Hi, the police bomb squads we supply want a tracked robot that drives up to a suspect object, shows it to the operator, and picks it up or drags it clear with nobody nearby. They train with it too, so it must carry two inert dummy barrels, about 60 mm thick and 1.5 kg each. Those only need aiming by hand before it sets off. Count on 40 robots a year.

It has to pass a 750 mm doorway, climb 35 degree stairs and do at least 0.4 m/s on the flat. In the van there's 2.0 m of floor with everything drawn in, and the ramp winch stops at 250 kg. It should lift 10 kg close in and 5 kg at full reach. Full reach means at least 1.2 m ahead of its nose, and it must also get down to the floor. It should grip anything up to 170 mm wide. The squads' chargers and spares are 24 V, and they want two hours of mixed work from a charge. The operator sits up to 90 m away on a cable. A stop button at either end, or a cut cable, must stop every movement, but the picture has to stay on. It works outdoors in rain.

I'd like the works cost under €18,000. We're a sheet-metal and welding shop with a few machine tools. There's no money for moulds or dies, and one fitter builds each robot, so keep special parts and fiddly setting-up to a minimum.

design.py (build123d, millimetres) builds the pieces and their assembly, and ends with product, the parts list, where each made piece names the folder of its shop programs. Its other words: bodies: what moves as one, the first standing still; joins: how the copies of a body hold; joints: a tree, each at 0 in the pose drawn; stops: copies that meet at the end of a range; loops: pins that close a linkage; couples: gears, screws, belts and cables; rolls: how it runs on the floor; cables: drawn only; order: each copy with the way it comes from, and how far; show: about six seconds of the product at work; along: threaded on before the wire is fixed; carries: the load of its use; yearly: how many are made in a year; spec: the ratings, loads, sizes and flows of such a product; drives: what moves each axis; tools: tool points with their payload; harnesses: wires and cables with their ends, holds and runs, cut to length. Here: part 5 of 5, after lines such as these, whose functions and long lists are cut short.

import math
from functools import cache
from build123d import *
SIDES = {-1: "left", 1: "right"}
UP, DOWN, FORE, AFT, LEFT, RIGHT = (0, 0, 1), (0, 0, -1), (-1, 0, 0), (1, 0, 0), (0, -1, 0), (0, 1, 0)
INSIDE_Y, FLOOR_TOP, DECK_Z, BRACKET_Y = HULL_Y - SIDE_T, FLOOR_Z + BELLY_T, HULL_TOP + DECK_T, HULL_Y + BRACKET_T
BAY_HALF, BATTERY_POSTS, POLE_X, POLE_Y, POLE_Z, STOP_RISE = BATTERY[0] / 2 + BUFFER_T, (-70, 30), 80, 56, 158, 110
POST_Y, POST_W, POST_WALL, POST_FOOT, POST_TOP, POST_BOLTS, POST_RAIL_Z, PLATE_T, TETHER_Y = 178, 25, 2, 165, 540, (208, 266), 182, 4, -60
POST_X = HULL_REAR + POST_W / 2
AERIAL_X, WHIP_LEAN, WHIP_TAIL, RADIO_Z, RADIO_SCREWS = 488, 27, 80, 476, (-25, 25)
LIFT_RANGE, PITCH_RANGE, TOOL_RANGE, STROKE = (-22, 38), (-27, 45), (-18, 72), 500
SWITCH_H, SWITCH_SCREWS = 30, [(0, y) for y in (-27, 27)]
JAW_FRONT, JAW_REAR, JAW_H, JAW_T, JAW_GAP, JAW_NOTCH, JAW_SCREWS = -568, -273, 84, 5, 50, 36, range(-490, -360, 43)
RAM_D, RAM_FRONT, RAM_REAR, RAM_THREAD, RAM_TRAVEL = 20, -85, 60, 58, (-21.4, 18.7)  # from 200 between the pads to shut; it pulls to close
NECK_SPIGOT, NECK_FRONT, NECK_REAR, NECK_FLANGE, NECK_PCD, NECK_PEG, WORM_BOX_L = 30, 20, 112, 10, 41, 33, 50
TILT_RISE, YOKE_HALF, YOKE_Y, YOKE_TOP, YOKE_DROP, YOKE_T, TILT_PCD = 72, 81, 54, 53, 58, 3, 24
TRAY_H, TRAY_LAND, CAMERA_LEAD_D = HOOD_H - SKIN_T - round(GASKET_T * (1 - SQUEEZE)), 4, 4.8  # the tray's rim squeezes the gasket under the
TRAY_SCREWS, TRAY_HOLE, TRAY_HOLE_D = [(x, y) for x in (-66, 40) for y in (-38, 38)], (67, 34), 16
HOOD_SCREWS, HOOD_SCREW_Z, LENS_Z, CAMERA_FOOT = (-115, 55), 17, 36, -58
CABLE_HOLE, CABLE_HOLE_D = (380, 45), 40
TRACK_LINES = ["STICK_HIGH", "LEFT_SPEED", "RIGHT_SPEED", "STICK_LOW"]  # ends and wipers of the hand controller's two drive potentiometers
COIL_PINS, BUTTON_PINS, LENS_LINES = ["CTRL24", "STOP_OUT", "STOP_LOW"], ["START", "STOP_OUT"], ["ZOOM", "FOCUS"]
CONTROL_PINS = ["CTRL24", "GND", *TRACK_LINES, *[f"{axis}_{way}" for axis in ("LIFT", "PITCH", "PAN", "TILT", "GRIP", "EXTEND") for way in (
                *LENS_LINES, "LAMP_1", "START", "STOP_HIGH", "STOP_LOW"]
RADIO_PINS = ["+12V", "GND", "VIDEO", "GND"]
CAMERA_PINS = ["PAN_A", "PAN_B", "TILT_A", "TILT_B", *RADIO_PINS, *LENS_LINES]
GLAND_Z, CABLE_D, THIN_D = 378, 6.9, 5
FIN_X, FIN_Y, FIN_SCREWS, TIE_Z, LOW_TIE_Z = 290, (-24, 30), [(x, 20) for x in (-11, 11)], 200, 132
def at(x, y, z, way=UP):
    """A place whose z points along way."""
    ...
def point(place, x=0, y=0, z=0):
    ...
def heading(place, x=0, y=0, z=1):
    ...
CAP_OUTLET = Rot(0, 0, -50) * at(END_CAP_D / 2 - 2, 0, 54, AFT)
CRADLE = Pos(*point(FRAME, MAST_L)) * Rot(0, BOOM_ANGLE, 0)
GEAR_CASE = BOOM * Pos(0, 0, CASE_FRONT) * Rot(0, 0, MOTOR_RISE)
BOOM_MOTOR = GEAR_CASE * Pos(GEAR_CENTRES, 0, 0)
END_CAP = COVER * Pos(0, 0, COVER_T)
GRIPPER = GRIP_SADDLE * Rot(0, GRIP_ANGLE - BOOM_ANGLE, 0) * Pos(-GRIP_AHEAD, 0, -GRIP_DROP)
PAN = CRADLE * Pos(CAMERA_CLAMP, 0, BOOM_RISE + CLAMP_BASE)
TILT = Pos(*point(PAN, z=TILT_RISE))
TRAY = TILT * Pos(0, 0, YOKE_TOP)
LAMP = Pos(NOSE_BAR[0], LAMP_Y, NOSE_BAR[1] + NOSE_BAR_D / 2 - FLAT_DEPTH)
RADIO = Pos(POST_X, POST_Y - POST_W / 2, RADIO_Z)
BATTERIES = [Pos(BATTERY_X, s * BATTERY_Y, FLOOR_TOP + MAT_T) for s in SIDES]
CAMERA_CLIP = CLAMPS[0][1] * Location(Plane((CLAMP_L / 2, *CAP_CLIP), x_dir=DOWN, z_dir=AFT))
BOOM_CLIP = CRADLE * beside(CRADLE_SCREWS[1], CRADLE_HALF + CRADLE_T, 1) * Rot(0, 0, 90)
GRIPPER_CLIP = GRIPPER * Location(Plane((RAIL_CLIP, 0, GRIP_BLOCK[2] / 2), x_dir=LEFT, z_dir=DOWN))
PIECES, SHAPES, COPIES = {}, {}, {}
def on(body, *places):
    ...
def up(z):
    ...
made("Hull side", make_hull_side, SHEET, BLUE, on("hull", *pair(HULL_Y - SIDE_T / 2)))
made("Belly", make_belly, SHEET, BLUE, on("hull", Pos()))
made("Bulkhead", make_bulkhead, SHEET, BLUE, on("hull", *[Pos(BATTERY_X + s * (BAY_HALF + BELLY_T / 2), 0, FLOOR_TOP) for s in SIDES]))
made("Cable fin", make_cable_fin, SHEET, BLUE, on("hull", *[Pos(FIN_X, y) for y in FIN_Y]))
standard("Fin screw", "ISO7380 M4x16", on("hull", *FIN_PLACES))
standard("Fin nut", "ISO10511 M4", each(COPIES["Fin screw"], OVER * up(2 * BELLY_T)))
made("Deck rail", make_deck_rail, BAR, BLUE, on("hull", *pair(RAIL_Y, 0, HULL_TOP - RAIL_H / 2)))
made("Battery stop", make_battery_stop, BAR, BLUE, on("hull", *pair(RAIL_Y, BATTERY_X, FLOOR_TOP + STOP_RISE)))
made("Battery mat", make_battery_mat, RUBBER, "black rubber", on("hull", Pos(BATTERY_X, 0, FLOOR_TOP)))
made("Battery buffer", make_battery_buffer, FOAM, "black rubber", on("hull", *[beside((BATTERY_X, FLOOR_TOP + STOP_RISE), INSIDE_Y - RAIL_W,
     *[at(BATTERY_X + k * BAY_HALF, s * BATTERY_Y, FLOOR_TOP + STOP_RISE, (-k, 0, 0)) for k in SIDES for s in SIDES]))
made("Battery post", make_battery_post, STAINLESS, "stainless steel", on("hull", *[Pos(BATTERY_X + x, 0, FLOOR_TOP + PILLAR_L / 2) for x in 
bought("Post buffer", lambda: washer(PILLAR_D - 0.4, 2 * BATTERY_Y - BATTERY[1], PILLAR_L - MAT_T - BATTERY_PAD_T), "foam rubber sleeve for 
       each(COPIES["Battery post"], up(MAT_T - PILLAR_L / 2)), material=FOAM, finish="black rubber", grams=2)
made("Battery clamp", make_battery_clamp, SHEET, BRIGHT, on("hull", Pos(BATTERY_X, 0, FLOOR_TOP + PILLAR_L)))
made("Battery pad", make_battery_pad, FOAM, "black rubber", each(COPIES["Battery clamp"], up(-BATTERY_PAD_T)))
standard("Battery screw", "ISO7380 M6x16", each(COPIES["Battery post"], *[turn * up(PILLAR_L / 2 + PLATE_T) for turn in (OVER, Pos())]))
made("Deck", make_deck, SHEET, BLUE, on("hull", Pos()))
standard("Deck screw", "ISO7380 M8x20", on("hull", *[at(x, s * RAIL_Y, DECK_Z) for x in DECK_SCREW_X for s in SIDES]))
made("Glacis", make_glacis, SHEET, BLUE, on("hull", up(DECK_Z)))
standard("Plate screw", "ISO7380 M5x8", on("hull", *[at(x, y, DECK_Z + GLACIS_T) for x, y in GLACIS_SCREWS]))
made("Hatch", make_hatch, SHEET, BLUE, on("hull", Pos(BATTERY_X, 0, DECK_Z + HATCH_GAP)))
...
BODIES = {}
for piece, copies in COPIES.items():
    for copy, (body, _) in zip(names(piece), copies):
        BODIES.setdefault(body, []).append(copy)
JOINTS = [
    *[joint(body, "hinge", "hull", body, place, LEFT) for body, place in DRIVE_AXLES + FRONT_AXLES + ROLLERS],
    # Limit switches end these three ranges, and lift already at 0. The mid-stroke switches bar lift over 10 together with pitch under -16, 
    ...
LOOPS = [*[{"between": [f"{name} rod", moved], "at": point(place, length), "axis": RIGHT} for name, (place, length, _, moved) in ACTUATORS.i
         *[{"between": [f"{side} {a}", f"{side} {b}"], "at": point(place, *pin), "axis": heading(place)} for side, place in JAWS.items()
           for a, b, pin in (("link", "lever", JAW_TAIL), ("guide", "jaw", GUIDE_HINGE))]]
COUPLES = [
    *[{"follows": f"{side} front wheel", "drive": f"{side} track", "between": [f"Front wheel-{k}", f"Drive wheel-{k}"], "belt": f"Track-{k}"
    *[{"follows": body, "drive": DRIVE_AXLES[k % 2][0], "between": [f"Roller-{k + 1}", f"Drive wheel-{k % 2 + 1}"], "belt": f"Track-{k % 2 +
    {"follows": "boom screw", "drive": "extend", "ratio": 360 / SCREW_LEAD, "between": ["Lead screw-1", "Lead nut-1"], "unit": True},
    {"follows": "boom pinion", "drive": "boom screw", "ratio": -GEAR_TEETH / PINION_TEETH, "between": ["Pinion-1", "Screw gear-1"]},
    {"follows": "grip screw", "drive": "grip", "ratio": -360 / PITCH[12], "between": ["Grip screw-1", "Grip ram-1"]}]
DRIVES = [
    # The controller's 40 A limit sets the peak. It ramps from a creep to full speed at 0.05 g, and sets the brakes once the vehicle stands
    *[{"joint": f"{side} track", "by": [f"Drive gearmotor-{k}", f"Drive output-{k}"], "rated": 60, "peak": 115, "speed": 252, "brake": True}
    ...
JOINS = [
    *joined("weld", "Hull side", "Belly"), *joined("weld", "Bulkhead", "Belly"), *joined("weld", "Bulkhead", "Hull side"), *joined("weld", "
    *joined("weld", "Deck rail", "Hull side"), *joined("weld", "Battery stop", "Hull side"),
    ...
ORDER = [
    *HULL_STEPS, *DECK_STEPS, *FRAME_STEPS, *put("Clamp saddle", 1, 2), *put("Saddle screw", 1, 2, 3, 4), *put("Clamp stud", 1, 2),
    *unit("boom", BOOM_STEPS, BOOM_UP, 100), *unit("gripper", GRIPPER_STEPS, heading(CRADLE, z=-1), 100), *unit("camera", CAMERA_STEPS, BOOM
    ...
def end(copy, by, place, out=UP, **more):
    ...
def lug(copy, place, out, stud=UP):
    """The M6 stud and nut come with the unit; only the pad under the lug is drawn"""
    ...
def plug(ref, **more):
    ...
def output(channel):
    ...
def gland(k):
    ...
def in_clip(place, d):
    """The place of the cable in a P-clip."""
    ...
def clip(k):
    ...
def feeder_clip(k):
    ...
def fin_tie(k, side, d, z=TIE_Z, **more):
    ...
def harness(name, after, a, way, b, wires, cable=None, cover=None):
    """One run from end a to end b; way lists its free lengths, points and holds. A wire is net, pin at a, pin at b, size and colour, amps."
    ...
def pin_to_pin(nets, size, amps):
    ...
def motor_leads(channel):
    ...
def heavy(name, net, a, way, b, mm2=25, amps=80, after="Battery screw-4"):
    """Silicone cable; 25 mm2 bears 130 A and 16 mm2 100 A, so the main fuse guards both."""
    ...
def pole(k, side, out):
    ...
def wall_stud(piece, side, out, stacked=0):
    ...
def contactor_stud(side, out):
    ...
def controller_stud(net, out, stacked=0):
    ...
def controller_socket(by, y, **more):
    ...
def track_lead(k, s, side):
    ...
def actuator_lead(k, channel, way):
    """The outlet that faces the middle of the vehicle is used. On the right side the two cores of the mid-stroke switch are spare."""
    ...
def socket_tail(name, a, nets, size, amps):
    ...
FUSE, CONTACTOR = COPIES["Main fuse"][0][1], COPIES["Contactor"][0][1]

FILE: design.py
MOTOR_CABLE, THIN_CABLE, VIDEO_CABLE, COAX = ("2x1 flex robot cable", CABLE_D), ("2x0.5 cable", 5.1), ("4x0.5 screened robot cable", CABLE_D), ("RG58 coax", THIN_D)
ACTUATOR_CABLE = ("4x1 flex robot cable", CABLE_D)
CAP_HOLE, GRIP_OUTLET, GRIP_TAIL = END_CAP * CAP_OUTLET, GRIPPER * at(NECK_REAR + WORM_BOX_L / 2 + 29, -64, -33, AFT), 30
CONTROL_BACK, HULL_OPEN, LUG_STACK = COPIES["Control socket"][0][1] * up(-14), {"after": "Battery screw-4"}, 1.5
HARNESSES = [
    heavy("Battery link", "MID", pole(1, 1, AFT), [120, (0, 0, 272)], pole(2, -1, AFT)),
    heavy("Battery plus", "BATTERY", pole(1, -1, AFT), [195, (10, -158, 245), (22, -168, 175)], lug("Main fuse-1", FUSE * Pos(0, -28, 28), LEFT)),
    heavy("Fuse to isolator", "FUSED", lug("Main fuse-1", FUSE * Pos(0, 28, 28), (0.8, 0.6, 0)), [305, (62, -52, 162), (130, -42, 200), fin_tie(1, -1, 8.9), 140], wall_stud("Isolator", -1, DOWN)),
    heavy("Isolator to contactor", "KEY", wall_stud("Isolator", 1, DOWN), [145, fin_tie(1, 1, 8.9), 275], contactor_stud(-1, AFT)),
    heavy("Contactor to controller", "+24V", contactor_stud(1, AFT), [90], controller_stud("+24V", FORE)),
    heavy("Battery minus", "GND", pole(2, 1, AFT), [245, (10, 120, 240), (35, 58, 180)], controller_stud("GND", FORE)),
    heavy("Charge plus", "CHARGE", wall_stud("Charge socket", 1, DOWN), [125, (402, -82, 180)], wall_stud("Charge fuse", 1, DOWN), 16, 20),
    heavy("Isolator to charge fuse", "FUSED", wall_stud("Charge fuse", -1, UP), [115, (398, -50, 282)], wall_stud("Isolator", -1, UP, LUG_STACK), 16, 20),
    heavy("Isolator to coil fuse", "KEY", wall_stud("Coil fuse", -1, UP), [115, (400, 55, 275)], wall_stud("Isolator", 1, UP, LUG_STACK), 16, 1.5),
    heavy("Charge minus", "GND", wall_stud("Charge socket", -1, UP), [570, (360, -135, 265), (150, 20, 255), (20, 110, 270)],
          lug("Battery-2", BATTERIES[1] * Pos(POLE_X, POLE_Y, POLE_Z + LUG_STACK), (0.5, -0.87, 0)), 16, 20),
    *[heavy(f"Arm {name}", net, controller_stud(net, AFT, LUG_STACK) | HULL_OPEN, [180, fin_tie(2, side, 7.6, **HULL_OPEN), length, (CABLE_HOLE[0] + side * 5, CABLE_HOLE[1] + 8, DECK_Z), *way],
            plug(ref, out=AFT), 16, 38, "Panel nut-1")
      for name, net, side, ref, length, way in (("plus", "+24V", -1, "J1", 425, [(360, 80, 395), (310, 140, 375)]), ("minus", "GND", 1, "J9", 335, [(385, 85, 348), (375, 135, 336)]))],
    *[track_lead(k, s, side) for k, (s, side) in enumerate(SIDES.items(), 1)],
    {"name": "Contactor coil", "after": "Panel nut-1",
     "ends": {"board": plug("J8"), "fuse": wall_stud("Coil fuse", 1, DOWN) | HULL_OPEN, "coil": end("Contactor-1", "lead", CONTACTOR * at(28, 0, 32, AFT), **HULL_OPEN)},
     "holds": {"fin": {"tie": "Cable fin-1", "at": (FIN_X, FIN_Y[0], TIE_Z + 20), "along": AFT, **HULL_OPEN}, "fork": {"at": (CABLE_HOLE[0] + 5, CABLE_HOLE[1] - 8, 262), "along": UP}},
     "runs": [["board", 170, (365, 48, 372), (CABLE_HOLE[0] + 5, CABLE_HOLE[1] - 8, DECK_Z), "fork"], ["fork", 130, "fin"], ["fin", 295, (120, -4, 215), (64, 0, 170), "coil"], ["fork", 160, (398, 85, 192), "fuse"]],
     "wires": [["CTRL24", "board.1", "fuse.1", "0.75 mm2 red", 1.5], ["STOP_OUT", "board.2", "coil.1", "0.75 mm2 orange", 0.5], ["STOP_LOW", "board.3", "coil.2", "0.75 mm2 blue", 0.5]]},
    harness("Track lines", "Panel nut-1", controller_socket("Deutsch 4", 8, **HULL_OPEN),
            [66, fin_tie(2, -1, 6.1, LOW_TIE_Z, **HULL_OPEN), 470, (360, 18, 200), (CABLE_HOLE[0] - 6, CABLE_HOLE[1] - 8, DECK_Z), (362, 25, 385)], plug("J3"),
            pin_to_pin(TRACK_LINES, "", 0.1), ("4x0.34 screened cable", 5.7)),
    harness("Control loom", "Panel nut-1", plug("J2"), [110], end("Control socket-1", "lead", CONTROL_BACK, DOWN), pin_to_pin(CONTROL_PINS, "AWG24", 0.5)),
    harness("Video tail", "Panel nut-1", plug("J7"), [100], end("Control socket-1", "lead", CONTROL_BACK * Pos(-8, 0, 0), DOWN), pin_to_pin(["VIDEO", "GND"], "", 0.1), ("RG179 coax", 2.5)),
    harness("Stop loop", "Panel nut-1", plug("J4"), [95], end("Stop button-1", "screw", COPIES["Stop button"][0][1] * up(-34), DOWN, row=RIGHT, pitch=8), pin_to_pin(BUTTON_PINS, "AWG22", 0.5)),
    socket_tail("camera", plug("J6"), CAMERA_PINS, "AWG22", 0.5),
    socket_tail("gripper", output("GRIP"), motor_leads("GRIP"), "AWG18", 4),
    socket_tail("boom", output("EXTEND"), motor_leads("EXTEND"), "AWG18", 3.5),
    actuator_lead(1, "LIFT_L", [295, (160, -160, GLAND_Z), (215, -192, 385), (310, -188, 405)]),

    actuator_lead(2, "LIFT_R", [295, (160, 160, GLAND_Z), (215, 192, 385), (310, 188, 405)]),
    actuator_lead(3, "PITCH_L", [300, clip(1), 370, (-140, -120, 335), (-185, -30, 380)]),
    actuator_lead(4, "PITCH_R", [315, clip(2), 370, (-140, 120, 335), (-185, 30, 380)]),
    harness("Lamp lead", "Eye nut-6", output("LAMP"), [65, gland(4), 360, (60, 205, 345), (0, 216, 340), clip(3), 181, clip(4), 168, clip(5), 272], end("Lamp-1", "lead", LAMP * at(12, 0, 32, AFT)),
            pin_to_pin(["LAMP_A", "GND"], "", 1.5), MOTOR_CABLE),
    harness("Radio lead", "Mount nut-3", plug("J5", fitted_in_place=True), [125, gland(6), 84], end("Radio-1", "lead", RADIO * at(34, -26, -45, DOWN)), pin_to_pin(RADIO_PINS, "", 0.3), VIDEO_CABLE),
    *[harness(f"{aerial} feeder", "Mount nut-3", end("Radio-1", "SMA", RADIO * socket), way, end(f"{aerial}-1", "lead", COPIES[aerial][0][1] * up(-tail), DOWN), [], COAX) for aerial, tail, socket, way in (
        ("Whip aerial", WHIP_TAIL, at(-8, -12, -45, DOWN), [165, (432, 145, 335), feeder_clip(1), 165, feeder_clip(2), 150, (450, -140, 322),
                                                 {"tie": "Rear post-1", "at": (POST_X + 8, (POST_W + THIN_D) / 2 + 0.1 - POST_Y, 390), "along": UP}, 85]),
        ("Video aerial", 20, at(48, -26, -10, AFT), [230, (540, 155, 440), (505, 178, 430)]))],
    harness("Camera lead", "Tray grommet-1", end("Head shaft-1", "lead", TILT * at(18, YOKE_Y - 5, 0, AFT)),
            [89, point(TILT, 55, YOKE_Y - 5, 4), {"by": "Tray grommet-1", "at": point(TRAY, *TRAY_HOLE), "along": UP}, 71],
            end("Camera-1", "JST PH 6", TRAY * at(CAMERA_FOOT + 80, 18, LENS_Z + 6, AFT), row=RIGHT, fitted_in_place=True), pin_to_pin(RADIO_PINS + LENS_LINES, "", 0.3),
            ("6x0.14 screened cable", CAMERA_LEAD_D)),
    harness("Limit lead", "End cap screw-1", end("Limit switch-1", "lead", END_CAP * Rot(0, 0, -50) * at(-10, 0, SWITCH_H)),
            [84, {"by": "Grommet-1", "at": point(CAP_HOLE, z=-3), "along": heading(CAP_HOLE)}, 185, point(GEAR_CASE, 62, -66, 10)], end("Boom motor-1", "screw", BOOM_MOTOR * at(0, -31.5, -60, LEFT)),
            pin_to_pin(["EXTEND_A", "EXTEND_LIMITED"], "", 3.5), THIN_CABLE),
    harness("Gripper tail", "Rail screw-1", end("Grip gearmotor-1", "lead", GRIP_OUTLET), [GRIP_TAIL], {"by": "splice", "body": "slider", "at": point(GRIP_OUTLET, z=GRIP_TAIL), "along": heading(GRIP_OUTLET)},
            pin_to_pin(motor_leads("GRIP"), "", 4), THIN_CABLE)]


def coil(stations, r, turns, start=0, stop=1):
    """Points of a retractile coil round the line through stations (body, point), or round that share of it."""
    line, points = Edge.make_spline([Vector(p) for _, p in stations]), []
    for k in range(bool(start), 4 * turns + 1):
        share = start + (stop - start) * k / 4 / turns
        centre, ahead = line @ share, line % share
        out = ahead.cross(Vector(RIGHT)).normalized().rotate(Axis((0, 0, 0), ahead), 90 * k)
        way = (ahead.cross(out) * math.tau * r + ahead * line.length * (stop - start) / turns).normalized()
        points.append([min(stations, key=lambda s: math.dist(s[1], centre))[0], [round(v, 1) for v in centre + out * r], [round(v, 2) for v in way]])
    return points


def clipped(body, place, d, way=1):
    """The points of a lead on both sides of the P-clip that takes its pull."""
    return [[body, point(in_clip(place, d), way * x), heading(place, way, 0, 0)] for x in (-8, 8)]


def coiled_lead(socket, d, body, outlet, *way):
    """From the outlet of a unit to that plug on the relay box."""
    plug_end = point(COPIES[f"{socket.capitalize()} plug"][0][1], z=44)
    return {"d": d, "finish": "black rubber", "through": [[body, point(outlet), heading(outlet)], *way, ["hull", plug_end, AFT]]}


# Supply rails
#   BATTERY 24 V, 80 A with every motor at its rating: two 12 V 50 Ah blocks, main fuse (100 A), isolator, contactor, the track controller's studs.
#   CHARGE 24 V, 20 A: capped charge socket, charge fuse (30 A), the isolator's battery stud, so that the vehicle is charged switched off.
#   Track motors 24 V, 21 A each and 40 A at the limit, and their brakes, 0.5 A each: track controller, motor leads. The track lines bring it both speeds.
#   +24V for the arm, 38 A: arm plus and minus, relay board J1 and J9. One fuse and two relays for each of these:
#     lift and pitch actuators (7 A each, own end switches): lift and pitch leads; lamp (1.5 A, one relay): lamp lead;
#     boom motor (3.5 A): coiled boom lead, and the limit lead to the limit switch in series; gripper motor (4 A): coiled gripper lead and its tail;
#     pan and tilt motors (0.5 A each): coiled camera lead.
#     A shunt and a window comparator watch each actuator. Under 0.6 A (end switch, fuse, relay, plug or lead open) or over 7.8 A (3.4 kN),
#     the relays of both actuators of that pair drop, and stay off until the operator lets go.
#     The two mid-stroke switches in parallel hold in the zone relay K19, through which "lift forward" and "pitch down" pass.
#   CTRL24 24 V, 1.5 A: coil fuse (3 A) ahead of the contactor, relay board J8, control socket; the hand controller switches it back onto the 13 relay lines.
#   +12V 12 V, 0.5 A: converter U1 on CTRL24, so the video outlasts a stop or a motor's fuse; radio through the radio lead;
#     camera, with its zoom and focus lines, through the coiled camera lead, the head and the camera lead. Only the monitor terminates the video.
#   STOP_OUT 24 V, 0.25 A: the hand controller's two-pole stop button feeds STOP_HIGH and returns STOP_LOW, so no one short in the cable bridges it.
#     Its start button, and then the latch relay K16, join STOP_HIGH to START; from there the vehicle's stop button, last in line, feeds K16 and the contactor's coil.
#     Either button, or a broken cable, drops the contactor and so every drive, until start is pressed again. The tracks' brakes fall in, and the screws hold the arm.
#     The control cable, which carries the current of both coils, is at most 100 m long, with cores of 0.5 mm2
# The three retractile leads are electric cables, bought ready coiled; the gripper's is spliced to the motor's tail. A P-clip takes the pull of each
# The camera's has 20 turns ahead of its clip, 140 long when closed, which the ends of the pan draw out to twice that at most.
# The gripper's (2 x 0.75) has 100 turns, 500 long when closed, and 3.3 times that at full reach; its spare turns hang behind the frame
# The boom's has 44 turns, 220 long when closed, and 3.2 times that with the frame upright
GRIPPER_COIL = (on("slider", (-490, 5, 800), (-446, 0, 772), (-373, 0, 735)) + on("boom", (-297, 0, 709), (-220, 0, 697))
                + on("frame", (-130, 0, 699), (-60, -20, 718), (0, -50, 742), (60, -55, 735), (115, -45, 680), (135, -25, 580))
                + on("hull", (128, -12, 475), (95, -14, 410), (62, -14, 364), (72, -8, 330), (106, -3, 330), (126, 0, 358)))
SPAN_SHARE = 0.52  # of that line, from the gripper to where it lies over the frame
CABLES = [
    coiled_lead("camera", CABLE_D, "pan head", PAN * at(70, -20, 40, AFT),
                *coil(on("pan head", (-5, -22, 1074)) + on("boom", (24, -28, 1100), (56, -38, 1120), (84, -47, 1094), (90, -51, 1036)), 11, 20), *clipped("boom", CAMERA_CLIP, CABLE_D),
                *coil(on("boom", (92, -76, 945), (86, -130, 876)) + on("frame", (72, -175, 772), (52, -222, 670)), 11, 21), ["hull", (24, -213, 490), DOWN],
                *coil(on("hull", (10, -227, 400), (-2, -229, 364), (-28, -229, 343), (-62, -229, 342)), 11, 8),
                ["hull", (-84, -226, 378), (0.3, 0, 1)], ["hull", (-45, -205, 396), (1, 1, 0)], ["hull", (60, -90, 385), (1, 1, 0)]),
    coiled_lead("gripper", THIN_D, "slider", GRIP_OUTLET * up(GRIP_TAIL), ["slider", point(GRIPPER, 216, -54, -8), (0, 0.5, 1)], *clipped("slider", GRIPPER_CLIP, THIN_D, -1),
                ["slider", point(GRIPPER, 196, 30, -2), (-0.3, 0, -1)],
                *coil(GRIPPER_COIL, 8, 28, stop=SPAN_SHARE), *coil(GRIPPER_COIL, 8, 72, start=SPAN_SHARE)),
    coiled_lead("boom", THIN_D, "boom", BOOM_MOTOR * at(0, 0, -140, DOWN), ["boom", point(CRADLE, 86, 70, 116), heading(CRADLE, z=-1)], *clipped("boom", BOOM_CLIP, THIN_D),
                *coil(on("boom", (258, 60, 835)) + on("frame", (215, 62, 715), (172, 48, 580)) + on("hull", (140, 36, 470)), 9, 44), ["hull", (134, 32, 410), DOWN])]

if __name__ == "__main__":
    assembly = Compound(children=[
        *placed("Hull side"),  # Hull side
        *placed("Belly"),  # Belly
        *placed("Bulkhead"),  # Bulkhead
        *placed("Cable fin"),  # Cable fin
        *placed("Fin screw"),  # Fin screw
        *placed("Fin nut"),  # Fin nut
        *placed("Deck rail"),  # Deck rail
        *placed("Battery stop"),  # Battery stop
        *placed("Battery mat"),  # Battery mat
        *placed("Battery buffer"),  # Battery buffer
        *placed("Battery post"),  # Battery post
        *placed("Post buffer"),  # Post buffer
        *placed("Battery clamp"),  # Battery clamp
        *placed("Battery pad"),  # Battery pad
        *placed("Battery screw"),  # Battery screw
        *placed("Deck"),  # Deck
        *placed("Deck screw"),  # Deck screw
        *placed("Glacis"),  # Glacis
        *placed("Plate screw"),  # Plate screw
        *placed("Hatch"),  # Hatch
        *placed("Hatch gasket"),  # Hatch gasket
        *placed("Service hatch"),  # Service hatch
        *placed("Service gasket"),  # Service gasket
        *placed("Hatch spacer"),  # Hatch spacer
        *placed("Hatch screw"),  # Hatch screw
        *placed("Idler arm"),  # Idler arm
        *placed("Arm rib"),  # Arm rib
        *placed("Bogie plate"),  # Bogie plate
        *placed("Ledge screw"),  # Ledge screw
        *placed("Hull screw"),  # Hull screw
        *placed("Tail plate"),  # Tail plate
        *placed("Slot washer"),  # Slot washer
        *placed("Bracket bolt"),  # Bracket bolt
        *placed("Jack block"),  # Jack block
        *placed("Jack block screw"),  # Jack block screw
        *placed("Jack screw"),  # Jack screw
        *placed("Nose bar"),  # Nose bar
        *placed("Bar washer"),  # Bar washer
        *placed("Bar bolt"),  # Bar bolt
        *placed("Idler strap"),  # Idler strap
        *placed("Strap post"),  # Strap post
        *placed("Nose bolt"),  # Nose bolt
        *placed("Rear post"),  # Rear post
        *placed("Rear rail"),  # Rear rail
        *placed("Tether lug"),  # Tether lug
        *placed("Aerial plate"),  # Aerial plate
        *placed("Post bolt"),  # Post bolt
        *placed("Post sleeve"),  # Post sleeve
        *placed("Post nut"),  # Post nut
        *placed("Axle housing"),  # Axle housing
        *placed("Housing screw"),  # Housing screw
        *placed("Axle bearing inner"),  # Axle bearing inner
        *placed("Axle bearing outer"),  # Axle bearing outer
        *placed("Axle seal"),  # Axle seal
        *placed("Bearing spacer"),  # Bearing spacer
        *placed("Front axle"),  # Front axle
        *placed("Drive axle"),  # Drive axle
        *placed("Axle key"),  # Axle key
        *placed("Hub"),  # Hub
        *placed("End washer"),  # End washer
        *placed("Axle bolt"),  # Axle bolt
        *placed("Front wheel"),  # Front wheel
        *placed("Drive wheel"),  # Drive wheel
        *placed("Wheel bolt"),  # Wheel bolt
        *placed("Hub cap"),  # Hub cap
        *placed("Drive gearmotor"),  # Drive gearmotor
        *placed("Drive output"),  # Drive output
        *placed("Torque arm"),  # Torque arm
        *placed("Torque spacer"),  # Torque spacer
        *placed("Torque bolt"),  # Torque bolt
        *placed("Torque nut"),  # Torque nut
        *placed("Roller"),  # Roller
        *placed("Roller bearing inner"),  # Roller bearing inner
        *placed("Roller bearing outer"),  # Roller bearing outer
        *placed("Roller axle"),  # Roller axle
        *placed("Roller collar"),  # Roller collar
        *placed("Roller nut"),  # Roller nut
        *placed("Roller end nut"),  # Roller end nut
        *placed("Track"),  # Track
        *placed("Frame beam"),  # Frame beam
        *placed("Top member"),  # Top member
        *placed("Cross member"),  # Cross member
        *placed("Mast"),  # Mast
        *placed("Pivot tube"),  # Pivot tube
        *placed("Mast boss"),  # Mast boss
        *placed("Lift boss"),  # Lift boss
        *placed("Gusset"),  # Gusset
        *placed("Anchor lug"),  # Anchor lug
        *placed("Mast plug"),  # Mast plug
        *placed("Pivot bush"),  # Pivot bush
        *placed("Pivot shaft"),  # Pivot shaft
        *placed("Mast shaft"),  # Mast shaft
        *placed("Anchor shaft"),  # Anchor shaft
        *placed("Shaft washer"),  # Shaft washer
        *placed("Shaft bolt"),  # Shaft bolt
        *placed("Actuator stud"),  # Actuator stud
        *placed("Stud nut"),  # Stud nut
        *placed("Eye washer"),  # Eye washer
        *placed("Eye nut"),  # Eye nut
        *placed("Actuator case"),  # Actuator case
        *placed("Actuator rod"),  # Actuator rod
        *placed("Cradle side"),  # Cradle side
        *placed("Cradle top"),  # Cradle top
        *placed("Cradle screw"),  # Cradle screw
        *placed("Cross bar"),  # Cross bar
        *placed("Clamp saddle"),  # Clamp saddle
        *placed("Clamp cap"),  # Clamp cap
        *placed("Saddle screw"),  # Saddle screw
        *placed("Flange screw"),  # Flange screw
        *placed("Clamp screw"),  # Clamp screw
        *placed("Clamp stud"),  # Clamp stud
        *placed("Wing nut"),  # Wing nut
        *placed("Clamp handle"),  # Clamp handle
        *placed("Boom tube"),  # Boom tube
        *placed("Key strip"),  # Key strip
        *placed("Strip screw"),  # Strip screw
        *placed("Boom collar"),  # Boom collar
        *placed("Front guide"),  # Front guide
        *placed("Wiper"),  # Wiper
        *placed("Boom head"),  # Boom head
        *placed("Slider tube"),  # Slider tube
        *placed("Nut carrier"),  # Nut carrier
        *placed("Rear guide"),  # Rear guide
        *placed("Boom nose"),  # Boom nose
        *placed("Carrier pin"),  # Carrier pin
        *placed("Guide pin"),  # Guide pin
        *placed("Nose pin"),  # Nose pin
        *placed("Dog screw"),  # Dog screw
        *placed("Lead screw"),  # Lead screw
        *placed("Lead nut"),  # Lead nut
        *placed("Lead nut screw"),  # Lead nut screw
        *placed("Tip guide"),  # Tip guide
        *placed("Small washer"),  # Small washer
        *placed("Shaft end screw"),  # Shaft end screw
        *placed("Screw bearing inner"),  # Screw bearing inner
        *placed("Screw bearing outer"),  # Screw bearing outer
        *placed("Gear case"),  # Gear case
        *placed("Case floor screw"),  # Case floor screw
        *placed("Boom motor"),  # Boom motor
        *placed("Boom motor shaft"),  # Boom motor shaft
        *placed("Gear spacer"),  # Gear spacer
        *placed("Screw gear"),  # Screw gear
        *placed("Pinion"),  # Pinion
        *placed("Gear key"),  # Gear key
        *placed("Gear nut"),  # Gear nut
        *placed("Gear cover"),  # Gear cover
        *placed("Limit switch"),  # Limit switch
        *placed("Limit cam"),  # Limit cam
        *placed("Cover screw"),  # Cover screw
        *placed("End cap"),  # End cap
        *placed("Grommet"),  # Grommet
        *placed("End cap screw"),  # End cap screw
        *placed("Tool arm"),  # Tool arm
        *placed("Friction washer"),  # Friction washer
        *placed("Tool bar"),  # Tool bar
        *placed("Tool clamp"),  # Tool clamp
        *placed("Dummy barrel"),  # Dummy barrel
        *placed("Tool bolt"),  # Tool bolt
        *placed("Tool nut"),  # Tool nut
        *placed("Fork cheek"),  # Fork cheek
        *placed("Cheek dowel"),  # Cheek dowel
        *placed("Fork bolt"),  # Fork bolt
        *placed("Fork washer"),  # Fork washer
        *placed("Fork nut"),  # Fork nut
        *placed("Hanger flange"),  # Hanger flange
        *placed("Flange bolt"),  # Flange bolt
        *placed("Flange nut"),  # Flange nut
        *placed("Hanger block"),  # Hanger block
        *placed("Hanger plate"),  # Hanger plate
        *placed("Hanger strip"),  # Hanger strip
        *placed("Hanger spacer"),  # Hanger spacer
        *placed("Hanger bolt"),  # Hanger bolt
        *placed("Hanger screw"),  # Hanger screw
        *placed("Grip block"),  # Grip block
        *placed("Grip neck"),  # Grip neck
        *placed("Grip bearing inner"),  # Grip bearing inner
        *placed("Grip bearing outer"),  # Grip bearing outer
        *placed("Grip screw"),  # Grip screw
        *placed("Grip gearmotor"),  # Grip gearmotor
        *placed("Grip output"),  # Grip output
        *placed("Grip washer"),  # Grip washer
        *placed("Grip end screw"),  # Grip end screw
        *placed("Neck screw"),  # Neck screw
        *placed("Grip ram"),  # Grip ram
        *placed("Crosshead"),  # Crosshead
        *placed("Spine"),  # Spine
        *placed("Stop post"),  # Stop post
        *placed("Spine screw"),  # Spine screw
        *placed("Lead rail"),  # Lead rail
        *placed("Rail screw"),  # Rail screw
        *placed("Rail stud"),  # Rail stud
        *placed("Rail nut"),  # Rail nut
        *placed("Jaw lever"),  # Jaw lever
        *placed("Guide link"),  # Guide link
        *placed("Jaw rib"),  # Jaw rib
        *placed("Jaw"),  # Jaw
        *placed("Jaw pad"),  # Jaw pad
        *placed("Jaw screw"),  # Jaw screw
        *placed("Jaw hub"),  # Jaw hub
        *placed("Jaw pin"),  # Jaw pin
        *placed("Jaw nut"),  # Jaw nut
        *placed("Toggle link"),  # Toggle link
        *placed("Link pin"),  # Link pin
        *placed("Link clip"),  # Link clip
        *placed("Head base"),  # Head base
        *placed("Head body"),  # Head body
        *placed("Head shaft"),  # Head shaft
        *placed("Camera yoke"),  # Camera yoke
        *placed("Yoke screw"),  # Yoke screw
        *placed("Yoke lug"),  # Yoke lug
        *placed("Side screw"),  # Side screw
        *placed("Thumb screw"),  # Thumb screw
        *placed("Camera tray"),  # Camera tray
        *placed("Tray front"),  # Tray front
        *placed("Tray back"),  # Tray back
        *placed("Tray screw"),  # Tray screw
        *placed("Tray grommet"),  # Tray grommet
        *placed("Camera hood"),  # Camera hood
        *placed("Hood gasket"),  # Hood gasket
        *placed("Camera window"),  # Camera window
        *placed("Camera"),  # Camera
        *placed("Camera screw"),  # Camera screw
        *placed("Battery"),  # Battery
        *placed("Main fuse"),  # Main fuse
        *placed("Contactor"),  # Contactor
        *placed("Isolator"),  # Isolator
        *placed("Charge socket"),  # Charge socket
        *placed("Charge cap"),  # Charge cap
        *placed("Charge fuse"),  # Charge fuse
        *placed("Coil fuse"),  # Coil fuse
        *placed("Unit screw"),  # Unit screw
        *placed("Track controller"),  # Track controller
        *placed("Relay board"),  # Relay board
        *placed("Standoff"),  # Standoff
        *placed("Board screw"),  # Board screw
        *placed("Box seal"),  # Box seal
        *placed("Box foot"),  # Box foot
        *placed("Deck grommet"),  # Deck grommet
        *placed("Relay box"),  # Relay box
        *placed("Box screw"),  # Box screw
        *placed("Relay lid"),  # Relay lid
        *placed("Lid gasket"),  # Lid gasket
        *placed("Clinch nut"),  # Clinch nut
        *placed("Skin screw"),  # Skin screw
        *placed("Gland"),  # Gland
        *placed("Camera socket"),  # Camera socket
        *placed("Camera plug"),  # Camera plug
        *placed("Gripper socket"),  # Gripper socket
        *placed("Gripper plug"),  # Gripper plug
        *placed("Boom socket"),  # Boom socket
        *placed("Boom plug"),  # Boom plug
        *placed("Lid vent"),  # Lid vent
        *placed("Gland nut"),  # Gland nut
        *placed("Stop button"),  # Stop button
        *placed("Control socket"),  # Control socket
        *placed("Panel nut"),  # Panel nut
        *placed("Cable clip"),  # Cable clip
        *placed("Small clip"),  # Small clip
        *placed("Clip screw"),  # Clip screw
        *placed("Clip bolt"),  # Clip bolt
        *placed("Clip nut"),  # Clip nut
        *placed("Lamp"),  # Lamp
        *placed("Lamp lens"),  # Lamp lens
        *placed("Whip aerial"),  # Whip aerial
        *placed("Video aerial"),  # Video aerial
        *placed("Mount nut"),  # Mount nut
        *placed("Radio"),  # Radio
        *placed("Radio screw"),  # Radio screw
    ])

product = {
    "name": "Tracked bomb disposal robot",
    "yearly": 40,
    "pieces": PIECES,
    "bodies": BODIES,
    "joins": JOINS,
    "joints": JOINTS,
    "loops": LOOPS,
    "couples": COUPLES,
    "drives": DRIVES,
    "stops": [{"joint": "tool tilt", "at": end, "between": ["Tool arm-1", "Boom nose-1"]} for end in TOOL_RANGE]
             + [{"joint": "grip", "at": RAM_TRAVEL[0], "between": ["Crosshead-1", "Stop post-1"]},
                {"joint": "extend", "at": 0, "between": ["Boom nose-1", "Boom collar-1"]}, {"joint": "extend", "at": STROKE, "between": ["Nut carrier-1", "Tip guide-1"]}],
    "rolls": {"along": FORE, "wheels": [["left track", "Drive wheel-1"], ["right track", "Drive wheel-2"]]},
    "tools": [{"on": "Grip block-1", "at": point(GRIPPER, (JAW_FRONT + JAW_REAR) / 2), "payload_kg": 10}],  # 5 kg with the boom out, against tipping
    "carries": [{"on": names("Jaw"), "newtons": 100}],
    "harnesses": HARNESSES,
    "cables": CABLES,
    "order": ORDER,
    "show": [{"move": {"roll": 300, "grip": RAM_TRAVEL[0], "pan": 40}, "seconds": 1.2},
             {"move": {"lift": 22, "pitch": -14, "pan": 0, "tilt": -12}, "seconds": 1.3},
             {"move": {"extend": 260}, "seconds": 1},
             {"move": {"grip": 10}, "seconds": 0.7},
             {"move": {"lift": 0, "pitch": 4, "extend": 0, "tilt": 0}, "seconds": 1.5},
             {"move": {"roll": 0, "lift": 0, "pitch": 0}, "seconds": 1}],
    "spec": {"grams": 195000, "volts": 24, "run_hours": 2},
}
